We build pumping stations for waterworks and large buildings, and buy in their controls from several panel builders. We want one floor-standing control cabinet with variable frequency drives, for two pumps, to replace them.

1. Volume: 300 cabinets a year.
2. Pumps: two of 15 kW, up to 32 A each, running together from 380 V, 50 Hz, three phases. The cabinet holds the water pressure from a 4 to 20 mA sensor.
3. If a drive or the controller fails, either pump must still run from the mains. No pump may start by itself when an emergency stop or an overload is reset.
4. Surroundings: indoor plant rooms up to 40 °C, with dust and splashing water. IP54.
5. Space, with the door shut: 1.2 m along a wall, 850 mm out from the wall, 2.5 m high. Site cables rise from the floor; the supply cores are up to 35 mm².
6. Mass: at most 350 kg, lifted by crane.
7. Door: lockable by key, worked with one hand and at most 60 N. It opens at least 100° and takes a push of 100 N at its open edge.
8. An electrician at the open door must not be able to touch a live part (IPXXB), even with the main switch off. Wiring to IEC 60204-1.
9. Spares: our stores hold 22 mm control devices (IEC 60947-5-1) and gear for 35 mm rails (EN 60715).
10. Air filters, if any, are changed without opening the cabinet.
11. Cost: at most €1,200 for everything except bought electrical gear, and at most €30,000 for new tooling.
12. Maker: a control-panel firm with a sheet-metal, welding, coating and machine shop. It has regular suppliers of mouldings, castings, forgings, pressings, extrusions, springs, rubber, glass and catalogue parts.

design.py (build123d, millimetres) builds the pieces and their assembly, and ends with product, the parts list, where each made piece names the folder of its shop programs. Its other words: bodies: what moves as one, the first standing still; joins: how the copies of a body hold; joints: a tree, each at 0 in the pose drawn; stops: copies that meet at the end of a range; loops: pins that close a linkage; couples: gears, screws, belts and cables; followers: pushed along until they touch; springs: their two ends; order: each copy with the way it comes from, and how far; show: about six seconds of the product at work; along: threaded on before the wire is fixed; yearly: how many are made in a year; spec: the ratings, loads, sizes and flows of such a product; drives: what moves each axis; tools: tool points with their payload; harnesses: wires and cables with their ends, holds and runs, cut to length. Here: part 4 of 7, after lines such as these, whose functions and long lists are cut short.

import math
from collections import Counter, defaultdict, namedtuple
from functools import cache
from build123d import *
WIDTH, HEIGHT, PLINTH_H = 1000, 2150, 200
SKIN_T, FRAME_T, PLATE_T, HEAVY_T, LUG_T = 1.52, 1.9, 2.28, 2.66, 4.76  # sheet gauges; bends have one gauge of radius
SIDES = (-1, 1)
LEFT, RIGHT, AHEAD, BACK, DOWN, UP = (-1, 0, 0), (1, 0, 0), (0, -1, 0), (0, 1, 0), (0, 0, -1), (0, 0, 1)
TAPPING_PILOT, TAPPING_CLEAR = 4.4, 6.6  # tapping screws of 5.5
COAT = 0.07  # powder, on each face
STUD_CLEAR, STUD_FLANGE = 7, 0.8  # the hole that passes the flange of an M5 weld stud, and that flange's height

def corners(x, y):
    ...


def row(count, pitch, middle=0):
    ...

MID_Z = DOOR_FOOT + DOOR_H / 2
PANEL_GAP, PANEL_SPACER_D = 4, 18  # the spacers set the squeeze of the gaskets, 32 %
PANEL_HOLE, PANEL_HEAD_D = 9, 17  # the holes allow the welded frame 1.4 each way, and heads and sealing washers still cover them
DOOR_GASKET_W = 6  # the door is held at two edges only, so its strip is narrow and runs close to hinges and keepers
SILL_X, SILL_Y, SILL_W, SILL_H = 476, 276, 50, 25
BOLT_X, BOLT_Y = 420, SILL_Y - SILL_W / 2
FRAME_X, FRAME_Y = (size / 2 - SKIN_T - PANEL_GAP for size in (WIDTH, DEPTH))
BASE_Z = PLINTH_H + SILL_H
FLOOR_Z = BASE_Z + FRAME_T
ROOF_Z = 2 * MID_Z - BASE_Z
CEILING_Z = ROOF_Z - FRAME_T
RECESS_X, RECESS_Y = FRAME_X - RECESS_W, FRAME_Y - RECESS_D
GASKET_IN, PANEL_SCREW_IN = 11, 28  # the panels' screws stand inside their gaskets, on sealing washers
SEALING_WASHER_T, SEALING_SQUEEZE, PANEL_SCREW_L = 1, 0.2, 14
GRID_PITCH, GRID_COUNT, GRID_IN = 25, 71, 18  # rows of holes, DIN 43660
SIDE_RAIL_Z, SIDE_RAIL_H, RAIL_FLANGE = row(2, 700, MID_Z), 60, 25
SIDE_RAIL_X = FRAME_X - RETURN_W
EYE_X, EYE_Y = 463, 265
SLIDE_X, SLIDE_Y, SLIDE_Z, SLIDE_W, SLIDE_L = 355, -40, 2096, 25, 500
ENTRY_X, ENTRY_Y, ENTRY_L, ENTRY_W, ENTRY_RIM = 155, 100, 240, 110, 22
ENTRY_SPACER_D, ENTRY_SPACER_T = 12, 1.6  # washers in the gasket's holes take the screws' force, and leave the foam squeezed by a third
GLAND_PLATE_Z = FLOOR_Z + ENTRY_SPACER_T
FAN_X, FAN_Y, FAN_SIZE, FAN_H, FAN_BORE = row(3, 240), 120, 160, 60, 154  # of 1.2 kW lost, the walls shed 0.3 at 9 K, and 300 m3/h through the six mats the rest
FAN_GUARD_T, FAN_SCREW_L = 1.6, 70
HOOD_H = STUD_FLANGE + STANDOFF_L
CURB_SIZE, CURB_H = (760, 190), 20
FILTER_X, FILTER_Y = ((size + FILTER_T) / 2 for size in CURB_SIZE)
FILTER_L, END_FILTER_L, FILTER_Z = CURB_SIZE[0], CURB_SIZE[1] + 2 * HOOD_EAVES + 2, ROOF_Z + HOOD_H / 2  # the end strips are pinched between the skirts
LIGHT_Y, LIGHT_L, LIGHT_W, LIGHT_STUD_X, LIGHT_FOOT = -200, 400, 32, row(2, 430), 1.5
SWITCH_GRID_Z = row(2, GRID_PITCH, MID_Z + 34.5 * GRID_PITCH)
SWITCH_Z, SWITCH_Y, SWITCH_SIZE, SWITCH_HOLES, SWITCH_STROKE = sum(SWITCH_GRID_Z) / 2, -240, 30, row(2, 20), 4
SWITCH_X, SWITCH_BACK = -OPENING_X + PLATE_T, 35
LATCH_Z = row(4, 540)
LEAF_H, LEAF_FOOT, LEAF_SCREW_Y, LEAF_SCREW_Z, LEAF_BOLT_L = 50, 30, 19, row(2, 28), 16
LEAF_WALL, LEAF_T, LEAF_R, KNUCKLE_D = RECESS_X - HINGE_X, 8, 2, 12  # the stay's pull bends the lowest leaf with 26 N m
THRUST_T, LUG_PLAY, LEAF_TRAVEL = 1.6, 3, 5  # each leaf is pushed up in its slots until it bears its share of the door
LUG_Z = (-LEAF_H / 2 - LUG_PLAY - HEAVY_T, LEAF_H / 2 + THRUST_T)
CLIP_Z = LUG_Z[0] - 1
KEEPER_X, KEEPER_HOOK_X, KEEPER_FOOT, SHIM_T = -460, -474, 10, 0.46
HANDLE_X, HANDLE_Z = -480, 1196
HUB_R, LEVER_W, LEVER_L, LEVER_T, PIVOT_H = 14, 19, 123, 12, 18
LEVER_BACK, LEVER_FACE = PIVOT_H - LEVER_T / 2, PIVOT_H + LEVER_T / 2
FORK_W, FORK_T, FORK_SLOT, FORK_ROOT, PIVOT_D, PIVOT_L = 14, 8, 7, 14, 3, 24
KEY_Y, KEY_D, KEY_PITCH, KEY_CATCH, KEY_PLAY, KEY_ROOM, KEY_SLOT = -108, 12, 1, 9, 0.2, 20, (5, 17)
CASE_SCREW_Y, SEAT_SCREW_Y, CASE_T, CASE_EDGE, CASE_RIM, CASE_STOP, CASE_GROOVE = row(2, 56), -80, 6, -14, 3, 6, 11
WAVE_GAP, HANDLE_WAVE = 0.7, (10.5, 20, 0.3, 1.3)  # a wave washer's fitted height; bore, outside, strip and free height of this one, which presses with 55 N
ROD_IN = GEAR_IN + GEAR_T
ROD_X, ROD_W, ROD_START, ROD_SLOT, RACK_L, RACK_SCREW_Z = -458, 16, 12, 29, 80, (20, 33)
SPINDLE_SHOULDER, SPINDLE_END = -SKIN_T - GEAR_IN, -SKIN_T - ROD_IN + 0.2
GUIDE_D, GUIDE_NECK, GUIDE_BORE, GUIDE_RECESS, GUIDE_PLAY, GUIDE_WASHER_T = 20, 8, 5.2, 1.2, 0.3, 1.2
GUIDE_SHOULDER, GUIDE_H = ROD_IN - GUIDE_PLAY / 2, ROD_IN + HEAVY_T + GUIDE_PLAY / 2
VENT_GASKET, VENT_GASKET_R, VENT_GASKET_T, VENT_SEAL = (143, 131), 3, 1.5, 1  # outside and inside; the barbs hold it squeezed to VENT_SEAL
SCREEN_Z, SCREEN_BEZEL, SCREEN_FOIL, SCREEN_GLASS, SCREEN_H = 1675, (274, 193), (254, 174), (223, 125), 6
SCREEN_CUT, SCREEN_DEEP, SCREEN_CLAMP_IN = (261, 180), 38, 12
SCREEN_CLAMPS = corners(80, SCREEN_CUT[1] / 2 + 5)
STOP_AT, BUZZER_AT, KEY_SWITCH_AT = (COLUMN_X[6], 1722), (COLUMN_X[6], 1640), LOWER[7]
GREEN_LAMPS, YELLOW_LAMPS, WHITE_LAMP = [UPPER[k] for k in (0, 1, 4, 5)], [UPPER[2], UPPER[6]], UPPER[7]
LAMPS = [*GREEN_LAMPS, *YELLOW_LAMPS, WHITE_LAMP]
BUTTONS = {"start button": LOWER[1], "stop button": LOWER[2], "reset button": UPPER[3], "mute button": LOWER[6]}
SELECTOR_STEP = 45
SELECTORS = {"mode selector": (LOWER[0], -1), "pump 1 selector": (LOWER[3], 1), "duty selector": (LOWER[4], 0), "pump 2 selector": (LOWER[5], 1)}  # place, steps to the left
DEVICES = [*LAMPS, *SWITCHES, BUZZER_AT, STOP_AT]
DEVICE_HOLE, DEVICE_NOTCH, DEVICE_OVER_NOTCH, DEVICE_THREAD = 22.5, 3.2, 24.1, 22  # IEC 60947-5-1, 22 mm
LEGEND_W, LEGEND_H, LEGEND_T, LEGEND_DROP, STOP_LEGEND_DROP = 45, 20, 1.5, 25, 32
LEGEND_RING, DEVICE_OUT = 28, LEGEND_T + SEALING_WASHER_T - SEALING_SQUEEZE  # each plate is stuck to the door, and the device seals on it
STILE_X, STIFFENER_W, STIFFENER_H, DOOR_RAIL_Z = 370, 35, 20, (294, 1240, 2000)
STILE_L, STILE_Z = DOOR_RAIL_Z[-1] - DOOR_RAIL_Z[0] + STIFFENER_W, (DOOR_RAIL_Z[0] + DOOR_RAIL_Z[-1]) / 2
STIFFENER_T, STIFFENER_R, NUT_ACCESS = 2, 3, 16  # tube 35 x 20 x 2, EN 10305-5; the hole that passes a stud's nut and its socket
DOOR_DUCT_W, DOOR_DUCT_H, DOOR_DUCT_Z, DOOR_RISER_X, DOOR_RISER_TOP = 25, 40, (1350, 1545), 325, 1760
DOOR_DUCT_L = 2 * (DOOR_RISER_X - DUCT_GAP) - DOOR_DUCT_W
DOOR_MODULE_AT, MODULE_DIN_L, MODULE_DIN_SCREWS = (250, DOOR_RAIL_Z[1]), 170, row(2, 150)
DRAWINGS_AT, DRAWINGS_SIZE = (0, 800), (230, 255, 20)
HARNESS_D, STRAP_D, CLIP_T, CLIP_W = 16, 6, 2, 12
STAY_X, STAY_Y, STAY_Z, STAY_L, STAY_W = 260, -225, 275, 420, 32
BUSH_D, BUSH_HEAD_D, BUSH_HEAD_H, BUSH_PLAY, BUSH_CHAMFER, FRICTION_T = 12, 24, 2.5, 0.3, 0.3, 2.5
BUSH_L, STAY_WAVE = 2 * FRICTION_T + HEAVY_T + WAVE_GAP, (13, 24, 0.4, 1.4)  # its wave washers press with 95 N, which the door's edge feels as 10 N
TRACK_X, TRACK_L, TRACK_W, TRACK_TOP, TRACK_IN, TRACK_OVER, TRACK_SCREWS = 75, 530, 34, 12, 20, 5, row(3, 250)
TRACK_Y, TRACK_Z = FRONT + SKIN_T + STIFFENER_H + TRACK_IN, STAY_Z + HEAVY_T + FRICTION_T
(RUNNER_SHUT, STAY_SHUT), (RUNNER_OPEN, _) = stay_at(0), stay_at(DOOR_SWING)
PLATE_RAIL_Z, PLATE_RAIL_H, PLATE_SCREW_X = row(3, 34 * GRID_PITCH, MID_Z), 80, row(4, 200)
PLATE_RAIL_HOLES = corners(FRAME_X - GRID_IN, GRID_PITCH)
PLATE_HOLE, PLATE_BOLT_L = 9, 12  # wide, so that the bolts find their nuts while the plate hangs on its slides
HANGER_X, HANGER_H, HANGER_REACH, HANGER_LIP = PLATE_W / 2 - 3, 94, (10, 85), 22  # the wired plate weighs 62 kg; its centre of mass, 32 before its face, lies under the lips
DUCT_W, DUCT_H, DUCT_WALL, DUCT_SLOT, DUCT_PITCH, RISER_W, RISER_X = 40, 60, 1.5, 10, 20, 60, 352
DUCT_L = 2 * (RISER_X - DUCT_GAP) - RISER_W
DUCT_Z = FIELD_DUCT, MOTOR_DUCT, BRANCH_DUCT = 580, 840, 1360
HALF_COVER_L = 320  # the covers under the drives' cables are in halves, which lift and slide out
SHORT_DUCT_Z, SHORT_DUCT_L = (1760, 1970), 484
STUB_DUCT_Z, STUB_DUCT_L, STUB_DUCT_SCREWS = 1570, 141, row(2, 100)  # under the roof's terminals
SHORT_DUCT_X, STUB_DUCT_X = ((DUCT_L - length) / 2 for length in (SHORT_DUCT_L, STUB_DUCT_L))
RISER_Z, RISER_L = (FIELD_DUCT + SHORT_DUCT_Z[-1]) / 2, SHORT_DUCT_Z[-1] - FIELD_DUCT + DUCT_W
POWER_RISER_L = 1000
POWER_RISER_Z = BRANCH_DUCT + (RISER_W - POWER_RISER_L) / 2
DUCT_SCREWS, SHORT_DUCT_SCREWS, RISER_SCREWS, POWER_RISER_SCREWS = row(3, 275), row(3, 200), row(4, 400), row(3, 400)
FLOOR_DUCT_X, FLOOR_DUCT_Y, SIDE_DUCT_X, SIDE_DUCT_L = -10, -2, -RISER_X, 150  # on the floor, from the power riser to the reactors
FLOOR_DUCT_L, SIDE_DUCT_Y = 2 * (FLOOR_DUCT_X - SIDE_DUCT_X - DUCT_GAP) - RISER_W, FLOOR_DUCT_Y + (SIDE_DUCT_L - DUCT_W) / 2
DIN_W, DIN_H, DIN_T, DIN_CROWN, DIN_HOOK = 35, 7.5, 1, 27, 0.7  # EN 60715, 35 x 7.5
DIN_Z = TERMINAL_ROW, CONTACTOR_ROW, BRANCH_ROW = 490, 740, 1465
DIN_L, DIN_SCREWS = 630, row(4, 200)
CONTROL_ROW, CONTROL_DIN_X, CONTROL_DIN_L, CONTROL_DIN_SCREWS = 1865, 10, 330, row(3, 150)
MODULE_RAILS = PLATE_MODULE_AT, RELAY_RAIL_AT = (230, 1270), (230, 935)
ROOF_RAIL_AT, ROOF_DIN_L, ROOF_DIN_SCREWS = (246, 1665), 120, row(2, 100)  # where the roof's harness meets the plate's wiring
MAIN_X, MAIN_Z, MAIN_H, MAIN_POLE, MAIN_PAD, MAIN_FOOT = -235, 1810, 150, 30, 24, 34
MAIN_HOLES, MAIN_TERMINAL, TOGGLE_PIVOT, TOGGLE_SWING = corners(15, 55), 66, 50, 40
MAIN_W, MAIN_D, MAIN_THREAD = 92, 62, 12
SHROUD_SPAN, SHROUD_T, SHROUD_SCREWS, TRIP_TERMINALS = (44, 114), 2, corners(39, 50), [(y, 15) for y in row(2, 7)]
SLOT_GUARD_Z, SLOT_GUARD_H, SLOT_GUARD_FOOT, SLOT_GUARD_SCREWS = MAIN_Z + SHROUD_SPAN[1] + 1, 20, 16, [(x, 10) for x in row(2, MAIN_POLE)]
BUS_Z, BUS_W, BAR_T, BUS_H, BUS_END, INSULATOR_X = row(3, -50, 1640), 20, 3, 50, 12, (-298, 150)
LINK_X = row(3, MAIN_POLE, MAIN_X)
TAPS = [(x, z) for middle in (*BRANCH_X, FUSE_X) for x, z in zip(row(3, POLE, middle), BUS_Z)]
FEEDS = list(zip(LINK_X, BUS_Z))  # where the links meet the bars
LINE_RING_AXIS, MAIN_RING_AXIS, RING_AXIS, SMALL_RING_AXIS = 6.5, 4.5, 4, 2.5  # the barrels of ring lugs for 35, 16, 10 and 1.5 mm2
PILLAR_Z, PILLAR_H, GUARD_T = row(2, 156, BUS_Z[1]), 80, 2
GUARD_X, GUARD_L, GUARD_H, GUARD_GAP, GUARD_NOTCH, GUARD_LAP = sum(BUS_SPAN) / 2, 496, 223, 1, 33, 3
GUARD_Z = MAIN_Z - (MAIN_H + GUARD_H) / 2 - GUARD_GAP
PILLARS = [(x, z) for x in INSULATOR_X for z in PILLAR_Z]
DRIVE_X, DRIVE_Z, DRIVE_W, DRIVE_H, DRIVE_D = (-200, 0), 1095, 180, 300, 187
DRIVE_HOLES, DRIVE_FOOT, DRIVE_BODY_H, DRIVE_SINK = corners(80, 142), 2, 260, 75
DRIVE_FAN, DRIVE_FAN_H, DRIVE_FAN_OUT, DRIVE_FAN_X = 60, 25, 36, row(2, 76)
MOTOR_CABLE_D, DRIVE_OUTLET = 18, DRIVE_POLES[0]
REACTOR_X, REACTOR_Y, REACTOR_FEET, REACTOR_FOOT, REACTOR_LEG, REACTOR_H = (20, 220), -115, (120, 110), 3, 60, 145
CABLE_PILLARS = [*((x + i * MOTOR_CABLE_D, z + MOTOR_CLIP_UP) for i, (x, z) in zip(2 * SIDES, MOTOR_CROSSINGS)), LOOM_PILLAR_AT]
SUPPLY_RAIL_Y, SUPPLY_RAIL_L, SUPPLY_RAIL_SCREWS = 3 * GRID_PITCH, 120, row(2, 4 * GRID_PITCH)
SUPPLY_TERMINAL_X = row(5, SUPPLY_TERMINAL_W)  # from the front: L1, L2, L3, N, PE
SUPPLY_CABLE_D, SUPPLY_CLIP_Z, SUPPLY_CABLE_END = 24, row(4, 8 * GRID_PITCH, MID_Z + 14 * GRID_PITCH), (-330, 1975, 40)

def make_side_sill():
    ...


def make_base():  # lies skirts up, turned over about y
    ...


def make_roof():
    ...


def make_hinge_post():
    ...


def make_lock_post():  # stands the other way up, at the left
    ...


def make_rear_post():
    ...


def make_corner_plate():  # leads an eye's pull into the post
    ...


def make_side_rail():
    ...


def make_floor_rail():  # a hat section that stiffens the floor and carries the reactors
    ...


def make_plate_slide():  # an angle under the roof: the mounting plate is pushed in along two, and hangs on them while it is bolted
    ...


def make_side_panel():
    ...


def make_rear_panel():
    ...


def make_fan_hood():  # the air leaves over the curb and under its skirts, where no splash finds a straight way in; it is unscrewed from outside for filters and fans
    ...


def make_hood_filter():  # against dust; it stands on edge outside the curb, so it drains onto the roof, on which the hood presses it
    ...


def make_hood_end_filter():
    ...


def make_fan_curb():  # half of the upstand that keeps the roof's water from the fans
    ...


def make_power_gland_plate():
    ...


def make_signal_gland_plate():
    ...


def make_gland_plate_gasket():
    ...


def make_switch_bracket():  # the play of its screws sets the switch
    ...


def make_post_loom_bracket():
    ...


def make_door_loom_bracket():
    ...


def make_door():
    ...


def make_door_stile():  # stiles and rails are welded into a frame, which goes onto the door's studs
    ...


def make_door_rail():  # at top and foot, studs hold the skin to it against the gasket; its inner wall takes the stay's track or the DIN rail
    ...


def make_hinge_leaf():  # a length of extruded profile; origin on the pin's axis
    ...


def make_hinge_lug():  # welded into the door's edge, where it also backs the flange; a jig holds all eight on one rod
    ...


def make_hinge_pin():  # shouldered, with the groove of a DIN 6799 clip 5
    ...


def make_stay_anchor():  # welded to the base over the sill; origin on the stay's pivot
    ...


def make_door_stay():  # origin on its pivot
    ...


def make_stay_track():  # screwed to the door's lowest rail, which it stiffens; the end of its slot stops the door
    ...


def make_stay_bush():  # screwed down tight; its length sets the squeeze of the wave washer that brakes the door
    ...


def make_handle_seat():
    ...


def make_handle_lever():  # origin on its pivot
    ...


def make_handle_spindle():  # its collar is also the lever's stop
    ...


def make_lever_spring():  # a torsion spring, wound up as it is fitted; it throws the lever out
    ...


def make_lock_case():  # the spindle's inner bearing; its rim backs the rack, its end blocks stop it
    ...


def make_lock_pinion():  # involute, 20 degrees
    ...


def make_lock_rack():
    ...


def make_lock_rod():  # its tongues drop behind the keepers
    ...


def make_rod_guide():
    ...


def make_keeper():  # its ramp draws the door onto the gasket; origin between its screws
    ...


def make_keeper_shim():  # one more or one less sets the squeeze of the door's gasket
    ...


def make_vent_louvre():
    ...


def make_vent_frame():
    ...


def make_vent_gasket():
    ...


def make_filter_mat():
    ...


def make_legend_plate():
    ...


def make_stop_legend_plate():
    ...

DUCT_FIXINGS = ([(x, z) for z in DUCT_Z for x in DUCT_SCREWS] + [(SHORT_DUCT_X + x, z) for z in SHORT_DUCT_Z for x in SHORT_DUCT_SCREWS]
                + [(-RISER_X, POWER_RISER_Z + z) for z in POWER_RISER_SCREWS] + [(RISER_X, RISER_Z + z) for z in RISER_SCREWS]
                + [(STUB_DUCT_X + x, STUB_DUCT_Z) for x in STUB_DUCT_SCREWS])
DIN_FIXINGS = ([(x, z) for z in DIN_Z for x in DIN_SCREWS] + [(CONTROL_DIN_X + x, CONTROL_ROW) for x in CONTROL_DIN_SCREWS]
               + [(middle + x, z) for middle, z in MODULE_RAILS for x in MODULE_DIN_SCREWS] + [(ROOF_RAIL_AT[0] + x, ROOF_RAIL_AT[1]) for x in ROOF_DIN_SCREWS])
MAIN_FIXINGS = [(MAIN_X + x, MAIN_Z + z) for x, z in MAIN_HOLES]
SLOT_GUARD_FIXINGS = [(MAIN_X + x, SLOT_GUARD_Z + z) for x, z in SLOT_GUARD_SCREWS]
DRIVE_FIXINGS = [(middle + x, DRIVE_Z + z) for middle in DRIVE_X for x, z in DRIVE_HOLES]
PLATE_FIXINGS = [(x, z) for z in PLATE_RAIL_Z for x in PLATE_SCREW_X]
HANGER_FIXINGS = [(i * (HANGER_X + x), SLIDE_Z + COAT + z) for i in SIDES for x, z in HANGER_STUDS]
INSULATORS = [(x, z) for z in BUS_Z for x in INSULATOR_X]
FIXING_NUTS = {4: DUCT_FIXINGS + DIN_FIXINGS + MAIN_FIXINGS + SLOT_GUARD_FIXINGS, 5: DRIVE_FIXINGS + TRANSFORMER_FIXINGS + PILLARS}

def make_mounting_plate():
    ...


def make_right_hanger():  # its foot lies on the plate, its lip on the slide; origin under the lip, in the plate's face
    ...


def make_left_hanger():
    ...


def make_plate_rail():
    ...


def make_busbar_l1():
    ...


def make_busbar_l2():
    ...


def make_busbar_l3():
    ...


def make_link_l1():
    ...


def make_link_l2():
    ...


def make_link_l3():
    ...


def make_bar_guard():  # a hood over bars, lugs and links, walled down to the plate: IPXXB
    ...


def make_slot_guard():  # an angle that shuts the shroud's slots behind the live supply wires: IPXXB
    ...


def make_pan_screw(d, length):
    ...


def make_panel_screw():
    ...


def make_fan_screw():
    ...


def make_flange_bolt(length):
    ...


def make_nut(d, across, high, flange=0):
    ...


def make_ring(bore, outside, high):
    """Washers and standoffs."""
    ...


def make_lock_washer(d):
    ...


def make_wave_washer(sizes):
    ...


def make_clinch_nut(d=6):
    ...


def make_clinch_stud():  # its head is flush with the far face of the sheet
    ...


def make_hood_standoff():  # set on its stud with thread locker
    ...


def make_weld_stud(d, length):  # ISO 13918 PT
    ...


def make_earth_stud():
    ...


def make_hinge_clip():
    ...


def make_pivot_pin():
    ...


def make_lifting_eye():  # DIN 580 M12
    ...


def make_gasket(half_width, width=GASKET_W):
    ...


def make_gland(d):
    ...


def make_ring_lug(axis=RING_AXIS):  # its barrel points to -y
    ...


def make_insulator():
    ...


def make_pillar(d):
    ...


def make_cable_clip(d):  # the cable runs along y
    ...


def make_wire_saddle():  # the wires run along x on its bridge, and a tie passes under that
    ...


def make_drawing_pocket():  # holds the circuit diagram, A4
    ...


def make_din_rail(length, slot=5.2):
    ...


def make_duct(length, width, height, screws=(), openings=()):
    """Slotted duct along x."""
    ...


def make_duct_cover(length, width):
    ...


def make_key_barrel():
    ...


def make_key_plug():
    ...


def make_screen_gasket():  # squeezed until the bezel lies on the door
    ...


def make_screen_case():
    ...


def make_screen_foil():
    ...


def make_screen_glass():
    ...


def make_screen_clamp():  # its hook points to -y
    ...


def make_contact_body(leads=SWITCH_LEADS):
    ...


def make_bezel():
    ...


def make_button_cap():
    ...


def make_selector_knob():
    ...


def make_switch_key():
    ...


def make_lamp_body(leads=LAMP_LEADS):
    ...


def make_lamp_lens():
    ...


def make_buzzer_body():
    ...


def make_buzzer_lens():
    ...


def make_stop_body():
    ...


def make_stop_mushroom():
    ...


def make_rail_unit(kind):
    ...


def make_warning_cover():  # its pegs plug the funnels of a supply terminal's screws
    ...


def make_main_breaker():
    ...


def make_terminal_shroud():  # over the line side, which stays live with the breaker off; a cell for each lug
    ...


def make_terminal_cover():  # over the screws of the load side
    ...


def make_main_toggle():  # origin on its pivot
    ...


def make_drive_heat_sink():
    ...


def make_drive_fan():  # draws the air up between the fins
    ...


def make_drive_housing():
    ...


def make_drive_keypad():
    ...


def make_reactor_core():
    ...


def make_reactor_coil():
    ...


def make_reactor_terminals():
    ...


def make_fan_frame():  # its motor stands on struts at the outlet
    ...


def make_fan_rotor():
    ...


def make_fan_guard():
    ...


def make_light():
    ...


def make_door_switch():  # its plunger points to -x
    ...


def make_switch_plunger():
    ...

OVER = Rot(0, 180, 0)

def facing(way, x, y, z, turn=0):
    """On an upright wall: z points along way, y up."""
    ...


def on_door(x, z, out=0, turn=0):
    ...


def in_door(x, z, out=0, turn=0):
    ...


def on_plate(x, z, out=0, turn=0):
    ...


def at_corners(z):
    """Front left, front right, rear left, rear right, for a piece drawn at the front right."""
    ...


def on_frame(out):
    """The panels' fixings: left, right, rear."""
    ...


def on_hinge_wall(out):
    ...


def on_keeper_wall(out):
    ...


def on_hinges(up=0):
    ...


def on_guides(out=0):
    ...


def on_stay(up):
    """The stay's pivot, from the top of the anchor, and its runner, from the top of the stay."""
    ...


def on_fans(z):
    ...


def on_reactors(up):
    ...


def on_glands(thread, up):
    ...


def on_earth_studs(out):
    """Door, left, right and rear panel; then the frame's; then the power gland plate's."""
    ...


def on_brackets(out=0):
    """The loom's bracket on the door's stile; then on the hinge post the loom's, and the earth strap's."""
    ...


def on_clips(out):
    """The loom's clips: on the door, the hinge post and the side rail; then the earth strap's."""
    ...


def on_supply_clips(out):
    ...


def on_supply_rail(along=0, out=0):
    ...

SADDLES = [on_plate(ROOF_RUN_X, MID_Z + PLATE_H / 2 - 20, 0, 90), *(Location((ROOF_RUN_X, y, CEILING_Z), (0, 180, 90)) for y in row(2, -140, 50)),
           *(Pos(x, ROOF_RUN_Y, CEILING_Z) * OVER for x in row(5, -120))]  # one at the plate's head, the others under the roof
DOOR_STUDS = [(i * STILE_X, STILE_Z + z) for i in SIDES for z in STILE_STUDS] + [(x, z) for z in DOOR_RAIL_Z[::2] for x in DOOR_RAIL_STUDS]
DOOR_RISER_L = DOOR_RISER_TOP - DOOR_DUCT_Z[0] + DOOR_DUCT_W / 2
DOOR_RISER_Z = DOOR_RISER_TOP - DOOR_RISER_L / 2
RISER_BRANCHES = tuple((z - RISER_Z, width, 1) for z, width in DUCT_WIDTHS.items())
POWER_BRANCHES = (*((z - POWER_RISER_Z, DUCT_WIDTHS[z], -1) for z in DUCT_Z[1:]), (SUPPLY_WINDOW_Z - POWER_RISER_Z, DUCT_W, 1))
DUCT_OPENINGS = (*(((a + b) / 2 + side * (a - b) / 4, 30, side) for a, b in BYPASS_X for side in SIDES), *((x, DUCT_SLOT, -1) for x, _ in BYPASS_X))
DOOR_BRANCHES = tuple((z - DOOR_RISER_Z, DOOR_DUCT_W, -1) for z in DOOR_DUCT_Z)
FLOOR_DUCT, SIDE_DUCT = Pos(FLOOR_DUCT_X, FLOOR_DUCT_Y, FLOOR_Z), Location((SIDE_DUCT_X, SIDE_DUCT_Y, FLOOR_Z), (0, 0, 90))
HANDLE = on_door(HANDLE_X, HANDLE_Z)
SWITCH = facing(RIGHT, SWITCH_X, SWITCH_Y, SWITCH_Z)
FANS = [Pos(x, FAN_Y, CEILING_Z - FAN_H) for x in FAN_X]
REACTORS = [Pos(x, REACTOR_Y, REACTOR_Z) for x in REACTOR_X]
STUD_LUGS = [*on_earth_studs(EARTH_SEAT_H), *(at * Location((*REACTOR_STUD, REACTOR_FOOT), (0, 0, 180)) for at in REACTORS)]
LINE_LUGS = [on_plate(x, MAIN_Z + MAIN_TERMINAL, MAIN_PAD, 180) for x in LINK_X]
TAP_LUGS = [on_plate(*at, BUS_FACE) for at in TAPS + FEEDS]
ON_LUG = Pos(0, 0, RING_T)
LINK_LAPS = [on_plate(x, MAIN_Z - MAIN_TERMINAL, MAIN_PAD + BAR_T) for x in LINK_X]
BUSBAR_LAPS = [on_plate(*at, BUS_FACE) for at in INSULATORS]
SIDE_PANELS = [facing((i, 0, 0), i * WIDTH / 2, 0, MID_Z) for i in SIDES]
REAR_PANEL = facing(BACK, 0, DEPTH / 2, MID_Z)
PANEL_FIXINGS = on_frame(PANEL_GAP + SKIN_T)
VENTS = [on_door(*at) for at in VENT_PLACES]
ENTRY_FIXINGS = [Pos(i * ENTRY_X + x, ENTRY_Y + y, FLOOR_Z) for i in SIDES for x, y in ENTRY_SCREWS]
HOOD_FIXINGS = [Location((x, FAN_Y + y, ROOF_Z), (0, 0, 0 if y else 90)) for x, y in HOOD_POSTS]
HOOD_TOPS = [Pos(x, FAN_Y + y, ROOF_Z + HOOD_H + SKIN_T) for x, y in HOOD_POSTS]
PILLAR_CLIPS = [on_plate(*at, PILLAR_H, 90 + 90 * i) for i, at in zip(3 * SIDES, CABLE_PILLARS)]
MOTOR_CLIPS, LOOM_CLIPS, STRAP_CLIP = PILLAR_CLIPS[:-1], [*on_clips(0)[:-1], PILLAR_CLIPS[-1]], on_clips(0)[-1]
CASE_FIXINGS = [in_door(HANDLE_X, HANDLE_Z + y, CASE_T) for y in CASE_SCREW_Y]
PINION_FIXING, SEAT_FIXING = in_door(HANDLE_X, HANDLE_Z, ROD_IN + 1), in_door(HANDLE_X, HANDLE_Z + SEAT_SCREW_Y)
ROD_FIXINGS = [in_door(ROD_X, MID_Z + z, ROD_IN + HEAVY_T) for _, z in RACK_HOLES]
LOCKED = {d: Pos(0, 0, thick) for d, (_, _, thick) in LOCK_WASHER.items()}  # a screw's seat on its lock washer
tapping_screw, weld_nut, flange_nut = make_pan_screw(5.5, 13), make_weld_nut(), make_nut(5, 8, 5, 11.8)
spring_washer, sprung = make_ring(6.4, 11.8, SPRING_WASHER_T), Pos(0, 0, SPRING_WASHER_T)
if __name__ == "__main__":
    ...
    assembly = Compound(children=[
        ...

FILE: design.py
        *[Pos(i * (SILL_X - SILL_W / 2), 0, PLINTH_H) * Rot(0, 180, 90) * make_side_sill() for i in SIDES],  # Side sill
        *[Pos(x, y, PLINTH_H + HEAVY_T) * weld_nut for x, y in corners(BOLT_X, BOLT_Y)],  # Sill nut
        Pos(0, 0, BASE_Z) * OVER * make_base(),  # Base-1
        *[Pos(0, y, FLOOR_Z) * make_floor_rail() for y in row(2, REACTOR_FEET[1], REACTOR_Y)],  # Floor rail
        at_corners(MID_Z)[0] * make_lock_post(),  # Lock post-1
        at_corners(MID_Z)[1] * make_hinge_post(),  # Hinge post-1
        *[at * make_rear_post() for at in at_corners(MID_Z)[2:]],  # Rear post
        *[facing((-i, 0, 0), i * SIDE_RAIL_X, 0, z) * make_side_rail() for i in SIDES for z in SIDE_RAIL_Z],  # Side rail
        *[at * make_corner_plate() for at in at_corners(CEILING_Z - LUG_T / 2)],  # Corner plate
        *[Pos(x, y, CEILING_Z - LUG_T) * OVER * weld_nut for x, y in corners(EYE_X, EYE_Y)],  # Eye nut
        Pos(0, 0, ROOF_Z) * make_roof(),  # Roof-1
        *[Location((i * SLIDE_X, SLIDE_Y, SLIDE_Z), (0, 0, 90 - 90 * i)) * make_plate_slide() for i in SIDES],  # Plate slide
        *[Pos(x, y, ROOF_Z) * make_lifting_eye() for x, y in corners(EYE_X, EYE_Y)],  # Lifting eye

        *[at * OVER * make_clinch_nut() for at in on_frame(-FRAME_T)],  # Panel nut
        *[at * make_ring(6.4, PANEL_SPACER_D, PANEL_GAP) for at in on_frame(0)],  # Panel spacer
        *[at * make_side_panel() for at in SIDE_PANELS],  # Side panel
        *[at * make_gasket(RECESS_Y - GASKET_IN) for at in SIDE_PANELS],  # Side gasket
        REAR_PANEL * make_rear_panel(),  # Rear panel-1
        REAR_PANEL * make_gasket(RECESS_X - GASKET_IN),  # Rear gasket-1
        *[at * make_ring(6, PANEL_HEAD_D, SEALING_WASHER_T) for at in PANEL_FIXINGS],  # Sealing washer
        *[at * Pos(0, 0, SEALING_WASHER_T - SEALING_SQUEEZE) * make_panel_screw() for at in PANEL_FIXINGS],  # Panel screw

        *[Pos(i * ENTRY_X, ENTRY_Y, FLOOR_Z) * make_gland_plate_gasket() for i in SIDES],  # Gland plate gasket
        *[at * make_ring(6.4, ENTRY_SPACER_D, ENTRY_SPACER_T) for at in ENTRY_FIXINGS],  # Gland plate spacer
        Pos(-ENTRY_X, ENTRY_Y, GLAND_PLATE_Z) * make_power_gland_plate(),  # Power gland plate-1
        Pos(ENTRY_X, ENTRY_Y, GLAND_PLATE_Z) * make_signal_gland_plate(),  # Signal gland plate-1
        *[at * Pos(0, 0, ENTRY_SPACER_T + SKIN_T) * tapping_screw for at in ENTRY_FIXINGS],  # Gland plate screw
        *[at * make_gland(63) for at in on_glands(63, SKIN_T)],  # Supply gland
        *[at * make_gland(32) for at in on_glands(32, SKIN_T)],  # Motor gland
        *[at * make_gland(20) for at in on_glands(20, SKIN_T)],  # Signal gland
        *[at * OVER * make_nut(63, 75, 7) for at in on_glands(63, 0)],  # Supply gland nut
        *[at * OVER * make_nut(32, 41, 7) for at in on_glands(32, 0)],  # Motor gland nut
        *[at * OVER * make_nut(20, 26, 7) for at in on_glands(20, 0)],  # Signal gland nut

        *[at * make_fan_frame() for at in FANS],  # Fan frame
        *[at * make_fan_rotor() for at in FANS],  # Fan rotor
        *[at * Pos(0, 0, up) * make_fan_guard() for up in (0, FAN_H + FRAME_T + FAN_GUARD_T) for at in FANS],  # Fan guard
        *[at * make_fan_screw() for at in on_fans(ROOF_Z + FAN_GUARD_T)],  # Fan screw
        *[at * OVER * make_nut(4, 7, 4, 10) for at in on_fans(CEILING_Z - FAN_H - FAN_GUARD_T)],  # Fan nut
        Pos(0, FAN_Y, ROOF_Z + HOOD_H + SKIN_T) * make_fan_hood(),  # Fan hood-1
        *[facing(AHEAD, 0, FAN_Y + j * FILTER_Y, FILTER_Z) * make_hood_filter() for j in SIDES],  # Hood filter
        *[facing(RIGHT, i * FILTER_X, FAN_Y, FILTER_Z) * make_hood_end_filter() for i in SIDES],  # Hood end filter
        *[Location((0, FAN_Y + j * CURB_SIZE[1] / 2, ROOF_Z), (0, 0, 90 - 90 * j)) * make_fan_curb() for j in SIDES],  # Fan curb
        *[at * make_weld_stud(6, 12) for at in HOOD_FIXINGS],  # Hood stud
        *[at * Pos(0, 0, STUD_FLANGE) * make_hood_standoff() for at in HOOD_FIXINGS],  # Hood standoff
        *[at * make_ring(6, PANEL_HEAD_D, SEALING_WASHER_T) for at in HOOD_TOPS],  # Hood seal
        *[at * Pos(0, 0, SEALING_WASHER_T - SEALING_SQUEEZE) * make_panel_screw() for at in HOOD_TOPS],  # Hood screw
        *[Pos(x, LIGHT_Y, CEILING_Z) * OVER * make_weld_stud(5, 10) for x in LIGHT_STUD_X],  # Light stud
        Pos(0, LIGHT_Y, CEILING_Z) * make_light(),  # Light-1
        *[Pos(x, LIGHT_Y, CEILING_Z - LIGHT_FOOT) * OVER * flange_nut for x in LIGHT_STUD_X],  # Light nut
        *[at * make_wire_saddle() for at in SADDLES],  # Wire saddle
        SWITCH * make_switch_bracket(),  # Switch bracket-1
        *[facing(RIGHT, SWITCH_X, GRID_IN - FRAME_Y, z) * tapping_screw for z in SWITCH_GRID_Z],  # Bracket screw
        *[SWITCH * Pos(0, y, -PLATE_T) * OVER * make_clinch_nut(4) for y in SWITCH_HOLES],  # Switch nut
        SWITCH * make_door_switch(),  # Door switch-1
        SWITCH * make_switch_plunger(),  # Switch plunger-1
        *[SWITCH * Pos(0, y, SWITCH_SIZE) * make_pan_screw(4, 35) for y in SWITCH_HOLES],  # Switch screw

        *[at * OVER * make_clinch_nut() for at in on_hinge_wall(-FRAME_T)],  # Leaf nut
        *[at * make_hinge_leaf() for at in on_hinges()],  # Hinge leaf
        *[at * make_flange_bolt(LEAF_BOLT_L) for at in on_hinge_wall(LEAF_T)],  # Leaf bolt
        *[at * make_ring(6.4, 12, THRUST_T) for at in on_hinges(LEAF_H / 2)],  # Thrust washer
        *[at * make_hinge_lug() for up in LUG_Z for at in on_hinges(up)],  # Hinge lug
        *[at * make_hinge_pin() for at in on_hinges()],  # Hinge pin
        *[at * make_hinge_clip() for at in on_hinges(CLIP_Z)],  # Hinge clip
        *[at * OVER * make_clinch_nut() for at in on_keeper_wall(-FRAME_T)],  # Keeper nut
        *[facing(AHEAD, KEEPER_X, -RECESS_Y, MID_Z + z) * make_keeper_shim() for z in LATCH_Z],  # Keeper shim
        *[Pos(KEEPER_X, -RECESS_Y - SHIM_T, MID_Z + z) * make_keeper() for z in LATCH_Z],  # Keeper
        *[at * make_lock_washer(6) for at in on_keeper_wall(SHIM_T + HEAVY_T)],  # Keeper washer
        *[at * LOCKED[6] * make_pan_screw(6, 12) for at in on_keeper_wall(SHIM_T + HEAVY_T)],  # Keeper screw

        on_door(0, MID_Z) * make_door(),  # Door-1
        on_door(0, MID_Z) * make_gasket(RECESS_X - GASKET_IN, DOOR_GASKET_W),  # Door gasket-1
        *[in_door(*at) * make_weld_stud(5, 10) for at in DOOR_STUDS],  # Door stud
        *[in_door(*at, STIFFENER_T) * flange_nut for at in DOOR_STUDS],  # Door nut
        *[on_door(i * STILE_X, STILE_Z, -SKIN_T, 90) * make_door_stile() for i in SIDES],  # Door stile
        *[in_door(0, z, STIFFENER_H) * make_door_rail() for z in DOOR_RAIL_Z],  # Door rail

        on_stay(0)[0] * make_stay_anchor(),  # Stay anchor-1
        Location((STAY_X, STAY_Y, STAY_Z), (0, 0, STAY_SHUT)) * make_door_stay(),  # Door stay-1
        Pos(TRACK_X, TRACK_Y, TRACK_Z) * make_stay_track(),  # Stay track-1
        *[in_door(TRACK_X + x, DOOR_RAIL_Z[0], STIFFENER_H + HEAVY_T) * tapping_screw for x in TRACK_SCREWS],  # Track screw
        *[at * OVER * make_clinch_nut() for at in on_stay(-HEAVY_T)],  # Stay nut
        *[at * make_ring(13, 24, FRICTION_T) for up in (0, FRICTION_T + HEAVY_T) for at in on_stay(up)],  # Friction washer
        *[at * make_wave_washer(STAY_WAVE) for at in on_stay(BUSH_L - WAVE_GAP)],  # Stay wave washer
        *[at * make_stay_bush() for at in on_stay(0)],  # Stay bush
        *[at * make_lock_washer(6) for at in on_stay(BUSH_L + BUSH_HEAD_H)],  # Stay lock washer
        *[at * LOCKED[6] * make_pan_screw(6, 20) for at in on_stay(BUSH_L + BUSH_HEAD_H)],  # Stay screw

        HANDLE * make_handle_seat(),  # Handle seat-1
        HANDLE * make_handle_spindle(),  # Handle spindle-1
        HANDLE * Pos(0, 0, PIVOT_H) * make_handle_lever(),  # Handle lever-1
        HANDLE * Pos(0, 0, PIVOT_H) * make_lever_spring(),  # Lever spring-1
        HANDLE * Location((-PIVOT_L / 2, 0, PIVOT_H), (0, 90, 0)) * make_pivot_pin(),  # Pivot pin-1
        HANDLE * Pos(0, KEY_Y, LEVER_BACK) * make_key_barrel(),  # Key barrel-1
        HANDLE * Pos(0, KEY_Y, 0) * make_key_plug(),  # Key plug-1
        HANDLE * Pos(0, 0, -SKIN_T) * make_lock_case(),  # Lock case-1
        *[at * make_lock_washer(4) for at in (*CASE_FIXINGS, SEAT_FIXING)],  # Seat washer
        *[at * LOCKED[4] * make_pan_screw(4, 14) for at in CASE_FIXINGS],  # Case screw
        SEAT_FIXING * LOCKED[4] * make_pan_screw(4, 8),  # Seat screw-1
        in_door(HANDLE_X, HANDLE_Z, CASE_T) * make_wave_washer(HANDLE_WAVE),  # Wave washer-1
        HANDLE * Pos(0, 0, SPINDLE_SHOULDER) * make_lock_pinion(),  # Lock pinion-1
        in_door(HANDLE_X, HANDLE_Z, ROD_IN) * make_ring(4.3, 12, 1),  # Pinion washer-1
        PINION_FIXING * make_lock_washer(4),  # Pinion lock washer-1
        PINION_FIXING * LOCKED[4] * make_pan_screw(4, 8),  # Pinion screw-1
        on_door(ROD_X, MID_Z, SPINDLE_SHOULDER) * make_lock_rack(),  # Lock rack-1
        *[on_door(ROD_X, MID_Z, -SKIN_T - ROD_IN - HEAVY_T / 2) * Rot(turn, 0, 0) * make_lock_rod() for turn in (0, 180)],  # Lock rod
        *[at * make_lock_washer(4) for at in ROD_FIXINGS],  # Rod washer
        *[at * LOCKED[4] * make_pan_screw(4, 10) for at in ROD_FIXINGS],  # Rod screw
        *[at * make_weld_stud(5, 25) for at in on_guides()],  # Guide stud
        *[at * make_rod_guide() for at in on_guides()],  # Rod guide
        *[at * make_ring(5.3, 15, GUIDE_WASHER_T) for at in on_guides(GUIDE_H)],  # Guide washer
        *[at * flange_nut for at in on_guides(GUIDE_H + GUIDE_WASHER_T)],  # Guide nut

        *[at * Pos(0, 0, VENT_SEAL) * make_vent_frame() for at in VENTS],  # Vent frame
        *[at * Pos(0, 0, VENT_SEAL - VENT_GASKET_T) * make_vent_gasket() for at in VENTS],  # Vent gasket
        *[at * make_filter_mat() for at in VENTS],  # Filter mat
        *[at * make_vent_louvre() for at in VENTS],  # Vent louvre

        on_door(0, SCREEN_Z) * make_screen_case(),  # Screen case-1
        on_door(0, SCREEN_Z) * make_screen_gasket(),  # Screen gasket-1
        on_door(0, SCREEN_Z) * make_screen_foil(),  # Screen foil-1
        on_door(0, SCREEN_Z) * make_screen_glass(),  # Screen glass-1
        *[in_door(x, SCREEN_Z + z, SCREEN_CLAMP_IN, 180 * (z < 0)) * make_screen_clamp() for x, z in SCREEN_CLAMPS],  # Screen clamp
        *[in_door(x, SCREEN_Z + z, 25) * make_pan_screw(4, 25) for x, z in SCREEN_CLAMPS],  # Screen screw
        *[on_door(*at) * make_legend_plate() for at in DEVICES[:-1]],  # Legend plate
        on_door(*STOP_AT) * make_stop_legend_plate(),  # Stop legend plate-1
        *[on_door(*at, LEGEND_T) * make_ring(DEVICE_THREAD, LEGEND_RING, SEALING_WASHER_T) for at in DEVICES],  # Device seal
        *[on_door(*at, DEVICE_OUT) * make_lamp_body() for at in LAMPS],  # Lamp body
        *[on_door(*at, DEVICE_OUT) * make_lamp_lens() for at in GREEN_LAMPS],  # Green lens
        *[on_door(*at, DEVICE_OUT) * make_lamp_lens() for at in YELLOW_LAMPS],  # Yellow lens
        on_door(*WHITE_LAMP, DEVICE_OUT) * make_lamp_lens(),  # White lens-1
        *[on_door(*at, DEVICE_OUT) * make_bezel() for at in BUTTONS.values()],  # Button bezel
        *[on_door(*at, DEVICE_OUT) * make_contact_body() for at in BUTTONS.values()],  # Button contacts
        on_door(*BUTTONS["start button"], DEVICE_OUT) * make_button_cap(),  # Green cap-1
        on_door(*BUTTONS["stop button"], DEVICE_OUT) * make_button_cap(),  # Red cap-1
        *[on_door(*BUTTONS[name], DEVICE_OUT) * make_button_cap() for name in ("reset button", "mute button")],  # Black cap
        *[on_door(*at, DEVICE_OUT) * make_bezel() for at, _ in SELECTORS.values()],  # Selector bezel
        *[on_door(*at, DEVICE_OUT) * make_contact_body() for at, _ in SELECTORS.values()],  # Selector contacts
        *[on_door(*at, DEVICE_OUT, step * SELECTOR_STEP) * make_selector_knob() for at, step in SELECTORS.values()],  # Selector knob
        on_door(*KEY_SWITCH_AT, DEVICE_OUT) * make_bezel(),  # Key switch bezel-1
        on_door(*KEY_SWITCH_AT, DEVICE_OUT) * make_contact_body(),  # Key switch contacts-1
        on_door(*KEY_SWITCH_AT, DEVICE_OUT, -SELECTOR_STEP) * make_switch_key(),  # Switch key-1
        on_door(*BUZZER_AT, DEVICE_OUT) * make_buzzer_body(),  # Buzzer body-1
        on_door(*BUZZER_AT, DEVICE_OUT) * make_buzzer_lens(),  # Buzzer lens-1
        on_door(*STOP_AT, DEVICE_OUT) * make_stop_body(),  # Stop body-1
        on_door(*STOP_AT, DEVICE_OUT) * make_stop_mushroom(),  # Stop mushroom-1
        *[in_door(*at) * make_nut(DEVICE_THREAD, 27, 6) for at in DEVICES],  # Device nut

        *[in_door(0, z) * make_duct(DOOR_DUCT_L, DOOR_DUCT_W, DOOR_DUCT_H) for z in DOOR_DUCT_Z],  # Door duct
        *[in_door(0, z, DOOR_DUCT_H) * make_duct_cover(DOOR_DUCT_L, DOOR_DUCT_W) for z in DOOR_DUCT_Z],  # Door duct cover
        in_door(DOOR_RISER_X, DOOR_RISER_Z, 0, 90) * make_duct(DOOR_RISER_L, DOOR_DUCT_W, DOOR_DUCT_H, (), DOOR_BRANCHES),  # Door riser-1
        in_door(DOOR_RISER_X, DOOR_RISER_Z, DOOR_DUCT_H, 90) * make_duct_cover(DOOR_RISER_L, DOOR_DUCT_W),  # Door riser cover-1
        in_door(*DRAWINGS_AT) * make_drawing_pocket(),  # Drawing pocket-1
        in_door(*DOOR_MODULE_AT, STIFFENER_H) * make_din_rail(MODULE_DIN_L, TAPPING_CLEAR),  # Door DIN rail-1
        *[in_door(*DOOR_MODULE_AT, STIFFENER_H + DIN_T) * Pos(x, 0, 0) * tapping_screw for x in MODULE_DIN_SCREWS],  # Door rail screw
        in_door(*DOOR_MODULE_AT, STIFFENER_H) * make_rail_unit("harness module"),  # Harness module-1
        on_brackets()[0] * make_door_loom_bracket(),  # Door loom bracket-1
        *[at * make_post_loom_bracket() for at in on_brackets()[1:]],  # Post loom bracket
        *[at * Pos(0, y, 0) * tapping_screw for at in on_brackets(FRAME_T) for y in row(2, GRID_PITCH)],  # Loom bracket screw
        *[at * make_cable_clip(HARNESS_D) for at in LOOM_CLIPS],  # Harness clip
        STRAP_CLIP * make_cable_clip(STRAP_D),  # Strap clip-1
        *[at * tapping_screw for at in on_clips(CLIP_T)],  # Clip screw
        *[at * make_earth_stud() for at in on_earth_studs(0)],  # Earth stud
        *[at * make_ring_lug() for at in STUD_LUGS],  # Stud lug
        *[at * ON_LUG * make_nut(6, 10, 6, 14.2) for at in STUD_LUGS],  # Earth nut

        *[on_plate(0, z, -PLATE_T) * make_plate_rail() for z in PLATE_RAIL_Z],  # Plate rail
        *[on_plate(x, z + dz, -PLATE_T) * tapping_screw for z in PLATE_RAIL_Z for x, dz in PLATE_RAIL_HOLES],  # Plate rail screw
        *[on_plate(*at, -PLATE_T - FRAME_T) * OVER * make_clinch_nut() for at in PLATE_FIXINGS],  # Plate nut
        on_plate(0, MID_Z) * make_mounting_plate(),  # Mounting plate-1
        *[on_plate(*at, -PLATE_T) * OVER * make_clinch_nut(4) for at in FIXING_NUTS[4]],  # Small fixing nut
        *[on_plate(*at, -PLATE_T) * OVER * make_clinch_nut(5) for at in FIXING_NUTS[5]],  # Fixing nut
        *[on_plate(*at) * make_flange_bolt(PLATE_BOLT_L) for at in PLATE_FIXINGS],  # Plate bolt
        *[on_plate(*at, -PLATE_T) * make_clinch_stud() for at in HANGER_FIXINGS],  # Hanger stud
        on_plate(-HANGER_X, SLIDE_Z + COAT) * make_left_hanger(),  # Left hanger-1
        on_plate(HANGER_X, SLIDE_Z + COAT) * make_right_hanger(),  # Right hanger-1
        *[on_plate(*at, HEAVY_T) * make_nut(6, 10, 6, 14.2) for at in HANGER_FIXINGS],  # Hanger nut

        *[on_plate(0, z) * make_duct(DUCT_L, DUCT_W, DUCT_H, tuple(DUCT_SCREWS), DUCT_OPENINGS) for z in DUCT_Z[:2]],  # Duct
        *[on_plate(x, z, DUCT_H) * make_duct_cover(HALF_COVER_L, DUCT_W) for z in DUCT_Z[:2] for x in row(2, DUCT_L - HALF_COVER_L)],  # Duct cover
        on_plate(0, BRANCH_DUCT) * make_duct(DUCT_L, RISER_W, DUCT_H, tuple(DUCT_SCREWS)),  # Branch duct-1
        on_plate(0, BRANCH_DUCT, DUCT_H) * make_duct_cover(DUCT_L, RISER_W),  # Branch duct cover-1
        *[on_plate(SHORT_DUCT_X, z) * make_duct(SHORT_DUCT_L, DUCT_W, DUCT_H, tuple(SHORT_DUCT_SCREWS)) for z in SHORT_DUCT_Z],  # Short duct
        *[on_plate(SHORT_DUCT_X, z, DUCT_H) * make_duct_cover(SHORT_DUCT_L, DUCT_W) for z in SHORT_DUCT_Z],  # Short duct cover
        on_plate(STUB_DUCT_X, STUB_DUCT_Z) * make_duct(STUB_DUCT_L, DUCT_W, DUCT_H, tuple(STUB_DUCT_SCREWS)),  # Stub duct-1
        on_plate(STUB_DUCT_X, STUB_DUCT_Z, DUCT_H) * make_duct_cover(STUB_DUCT_L, DUCT_W),  # Stub duct cover-1
        on_plate(-RISER_X, POWER_RISER_Z, 0, 90) * make_duct(POWER_RISER_L, RISER_W, DUCT_H, tuple(POWER_RISER_SCREWS), POWER_BRANCHES),  # Power riser-1
        on_plate(-RISER_X, POWER_RISER_Z, DUCT_H, 90) * make_duct_cover(POWER_RISER_L, RISER_W),  # Power riser cover-1
        on_plate(RISER_X, RISER_Z, 0, 90) * make_duct(RISER_L, RISER_W, DUCT_H, tuple(RISER_SCREWS), RISER_BRANCHES),  # Control riser-1
        on_plate(RISER_X, RISER_Z, DUCT_H, 90) * make_duct_cover(RISER_L, RISER_W),  # Riser cover-1
        *[on_plate(*at, DUCT_WALL) * make_pan_screw(4, 8) for at in DUCT_FIXINGS],  # Duct screw
        *[on_plate(0, z) * make_din_rail(DIN_L) for z in DIN_Z],  # DIN rail
        on_plate(CONTROL_DIN_X, CONTROL_ROW) * make_din_rail(CONTROL_DIN_L),  # Control DIN rail-1
        *[on_plate(*at) * make_din_rail(MODULE_DIN_L) for at in MODULE_RAILS],  # Module DIN rail
        on_plate(*ROOF_RAIL_AT) * make_din_rail(ROOF_DIN_L),  # Roof DIN rail-1
        *[on_plate(*at, DIN_T) * make_pan_screw(4, 8) for at in DIN_FIXINGS],  # DIN rail screw
        FLOOR_DUCT * make_duct(FLOOR_DUCT_L, DUCT_W, DUCT_H),  # Floor duct-1
        FLOOR_DUCT * Pos(0, 0, DUCT_H) * make_duct_cover(FLOOR_DUCT_L, DUCT_W),  # Floor duct cover-1
        SIDE_DUCT * make_duct(SIDE_DUCT_L, RISER_W, DUCT_H, (), ((FLOOR_DUCT_Y - SIDE_DUCT_Y, DUCT_W, -1),)),  # Side duct-1
        SIDE_DUCT * Pos(0, 0, DUCT_H) * make_duct_cover(SIDE_DUCT_L, RISER_W),  # Side duct cover-1

        on_supply_rail() * make_din_rail(SUPPLY_RAIL_L, TAPPING_CLEAR),  # Supply DIN rail-1
        *[on_supply_rail(x, DIN_T) * tapping_screw for x in SUPPLY_RAIL_SCREWS],  # Supply rail screw
        *[on_supply_rail(x) * make_rail_unit("supply terminal") for x in SUPPLY_TERMINAL_X[:-1]],  # Supply terminal
        *[on_supply_rail(x) * make_warning_cover() for x in SUPPLY_TERMINAL_X[:-1]],  # Warning cover
        on_supply_rail(SUPPLY_TERMINAL_X[-1]) * make_rail_unit("supply terminal"),  # Earth terminal-1
        *[at * make_cable_clip(SUPPLY_CABLE_D) for at in on_supply_clips(0)],  # Supply clip
        *[at * tapping_screw for at in on_supply_clips(CLIP_T)],  # Supply clip screw

        on_plate(MAIN_X, MAIN_Z) * make_main_breaker(),  # Main breaker-1
        on_plate(MAIN_X, MAIN_Z, TOGGLE_PIVOT) * Rot(TOGGLE_SWING / 2, 0, 0) * make_main_toggle(),  # Main toggle-1
        *[on_plate(*at, MAIN_FOOT) * make_pan_screw(4, 40) for at in MAIN_FIXINGS],  # Breaker screw
        *[at * make_ring_lug(LINE_RING_AXIS) for at in LINE_LUGS],  # Line lug
        *[at * ON_LUG * spring_washer for at in LINE_LUGS],  # Line washer
        *[at * ON_LUG * sprung * make_pan_screw(6, 12) for at in LINE_LUGS],  # Line screw
        on_plate(MAIN_X, MAIN_Z) * make_terminal_shroud(),  # Terminal shroud-1
        on_plate(MAIN_X, MAIN_Z) * make_terminal_cover(),  # Terminal cover-1
        on_plate(MAIN_X, SLOT_GUARD_Z) * make_slot_guard(),  # Slot guard-1
        *[on_plate(*at, GUARD_T) * make_pan_screw(4, 8) for at in SLOT_GUARD_FIXINGS],  # Slot guard screw
        *[on_plate(MAIN_X + x, MAIN_Z + z, MAIN_D + SHROUD_T) * make_pan_screw(4, 10) for x, z in SHROUD_SCREWS],  # Shroud screw
        on_plate(LINK_X[0], MAIN_Z - MAIN_TERMINAL) * make_link_l1(),  # Link L1-1
        on_plate(LINK_X[1], MAIN_Z - MAIN_TERMINAL) * make_link_l2(),  # Link L2-1
        on_plate(LINK_X[2], MAIN_Z - MAIN_TERMINAL) * make_link_l3(),  # Link L3-1
        *[at * spring_washer for at in LINK_LAPS],  # Link washer
        *[at * sprung * make_pan_screw(6, 12) for at in LINK_LAPS],  # Link screw
        *[on_plate(x, z, BUS_H - BAR_T) * OVER * make_clinch_nut() for x, z in FEEDS],  # Link nut
        *[on_plate(*at) * make_insulator() for at in INSULATORS],  # Insulator
        *[on_plate(*at, -PLATE_T) * OVER * make_pan_screw(6, 12) for at in INSULATORS],  # Insulator screw
        on_plate(0, BUS_Z[0], BUS_H) * make_busbar_l1(),  # Busbar L1-1
        on_plate(0, BUS_Z[1], BUS_H) * make_busbar_l2(),  # Busbar L2-1
        on_plate(0, BUS_Z[2], BUS_H) * make_busbar_l3(),  # Busbar L3-1
        *[at * spring_washer for at in BUSBAR_LAPS],  # Busbar washer
        *[at * sprung * make_pan_screw(6, 12) for at in BUSBAR_LAPS],  # Busbar screw
        *[on_plate(*at, BUS_H) * OVER * make_clinch_nut() for at in TAPS],  # Tap nut
        *[at * make_ring_lug() for at in TAP_LUGS],  # Tap lug
        *[at * ON_LUG * spring_washer for at in TAP_LUGS],  # Tap washer
        *[at * ON_LUG * sprung * make_pan_screw(6, 12) for at in TAP_LUGS[:len(TAPS)]],  # Tap screw
        *[at * ON_LUG * sprung * make_pan_screw(6, 16) for at in TAP_LUGS[len(TAPS):]],  # Feed screw
        *[on_plate(*at) * make_pillar(5) for at in PILLARS],  # Guard pillar
        on_plate(GUARD_X, GUARD_Z, PILLAR_H + GUARD_T) * make_bar_guard(),  # Bar guard-1
        *[on_plate(*at, PILLAR_H + GUARD_T) * make_pan_screw(5, 12) for at in PILLARS],  # Guard screw

        *[on_plate(x, DRIVE_Z) * make_drive_heat_sink() for x in DRIVE_X],  # Drive heat sink
        *[on_plate(x, DRIVE_Z) * make_drive_housing() for x in DRIVE_X],  # Drive housing
        *[on_plate(x, DRIVE_Z) * make_drive_keypad() for x in DRIVE_X],  # Drive keypad
        *[on_plate(middle + x, DRIVE_Z + DRIVE_BODY_H / 2, DRIVE_FAN_OUT) * Rot(-90, 0, 0) * make_drive_fan() for middle in DRIVE_X for x in DRIVE_FAN_X],  # Drive fan
        *[on_plate(*at, DRIVE_FOOT) * make_lock_washer(5) for at in DRIVE_FIXINGS],  # Drive washer
        *[on_plate(*at, DRIVE_FOOT) * LOCKED[5] * make_pan_screw(5, 8) for at in DRIVE_FIXINGS],  # Drive screw
        *[on_plate(*at, -PLATE_T) * OVER * make_clinch_nut() for at in CABLE_PILLARS],  # Pillar nut
        *[on_plate(*at) * make_pillar(6) for at in CABLE_PILLARS],  # Cable pillar
        *[at * make_cable_clip(MOTOR_CABLE_D) for at in MOTOR_CLIPS],  # Braid clip
        *[at * Pos(0, 0, CLIP_T) * make_lock_washer(6) for at in PILLAR_CLIPS],  # Pillar washer
        *[at * Pos(0, 0, CLIP_T) * LOCKED[6] * make_pan_screw(6, 12) for at in PILLAR_CLIPS],  # Pillar screw
        *[at * make_reactor_core() for at in REACTORS],  # Reactor core
        *[at * Pos(x, 0, 0) * make_reactor_coil() for at in REACTORS for x in row(3, REACTOR_LEG)],  # Reactor coil
        *[at * Pos(0, 0, REACTOR_H) * make_reactor_terminals() for at in REACTORS],  # Reactor terminals
        *[at * OVER * make_clinch_nut() for at in on_reactors(-FRAME_T)],  # Reactor nut
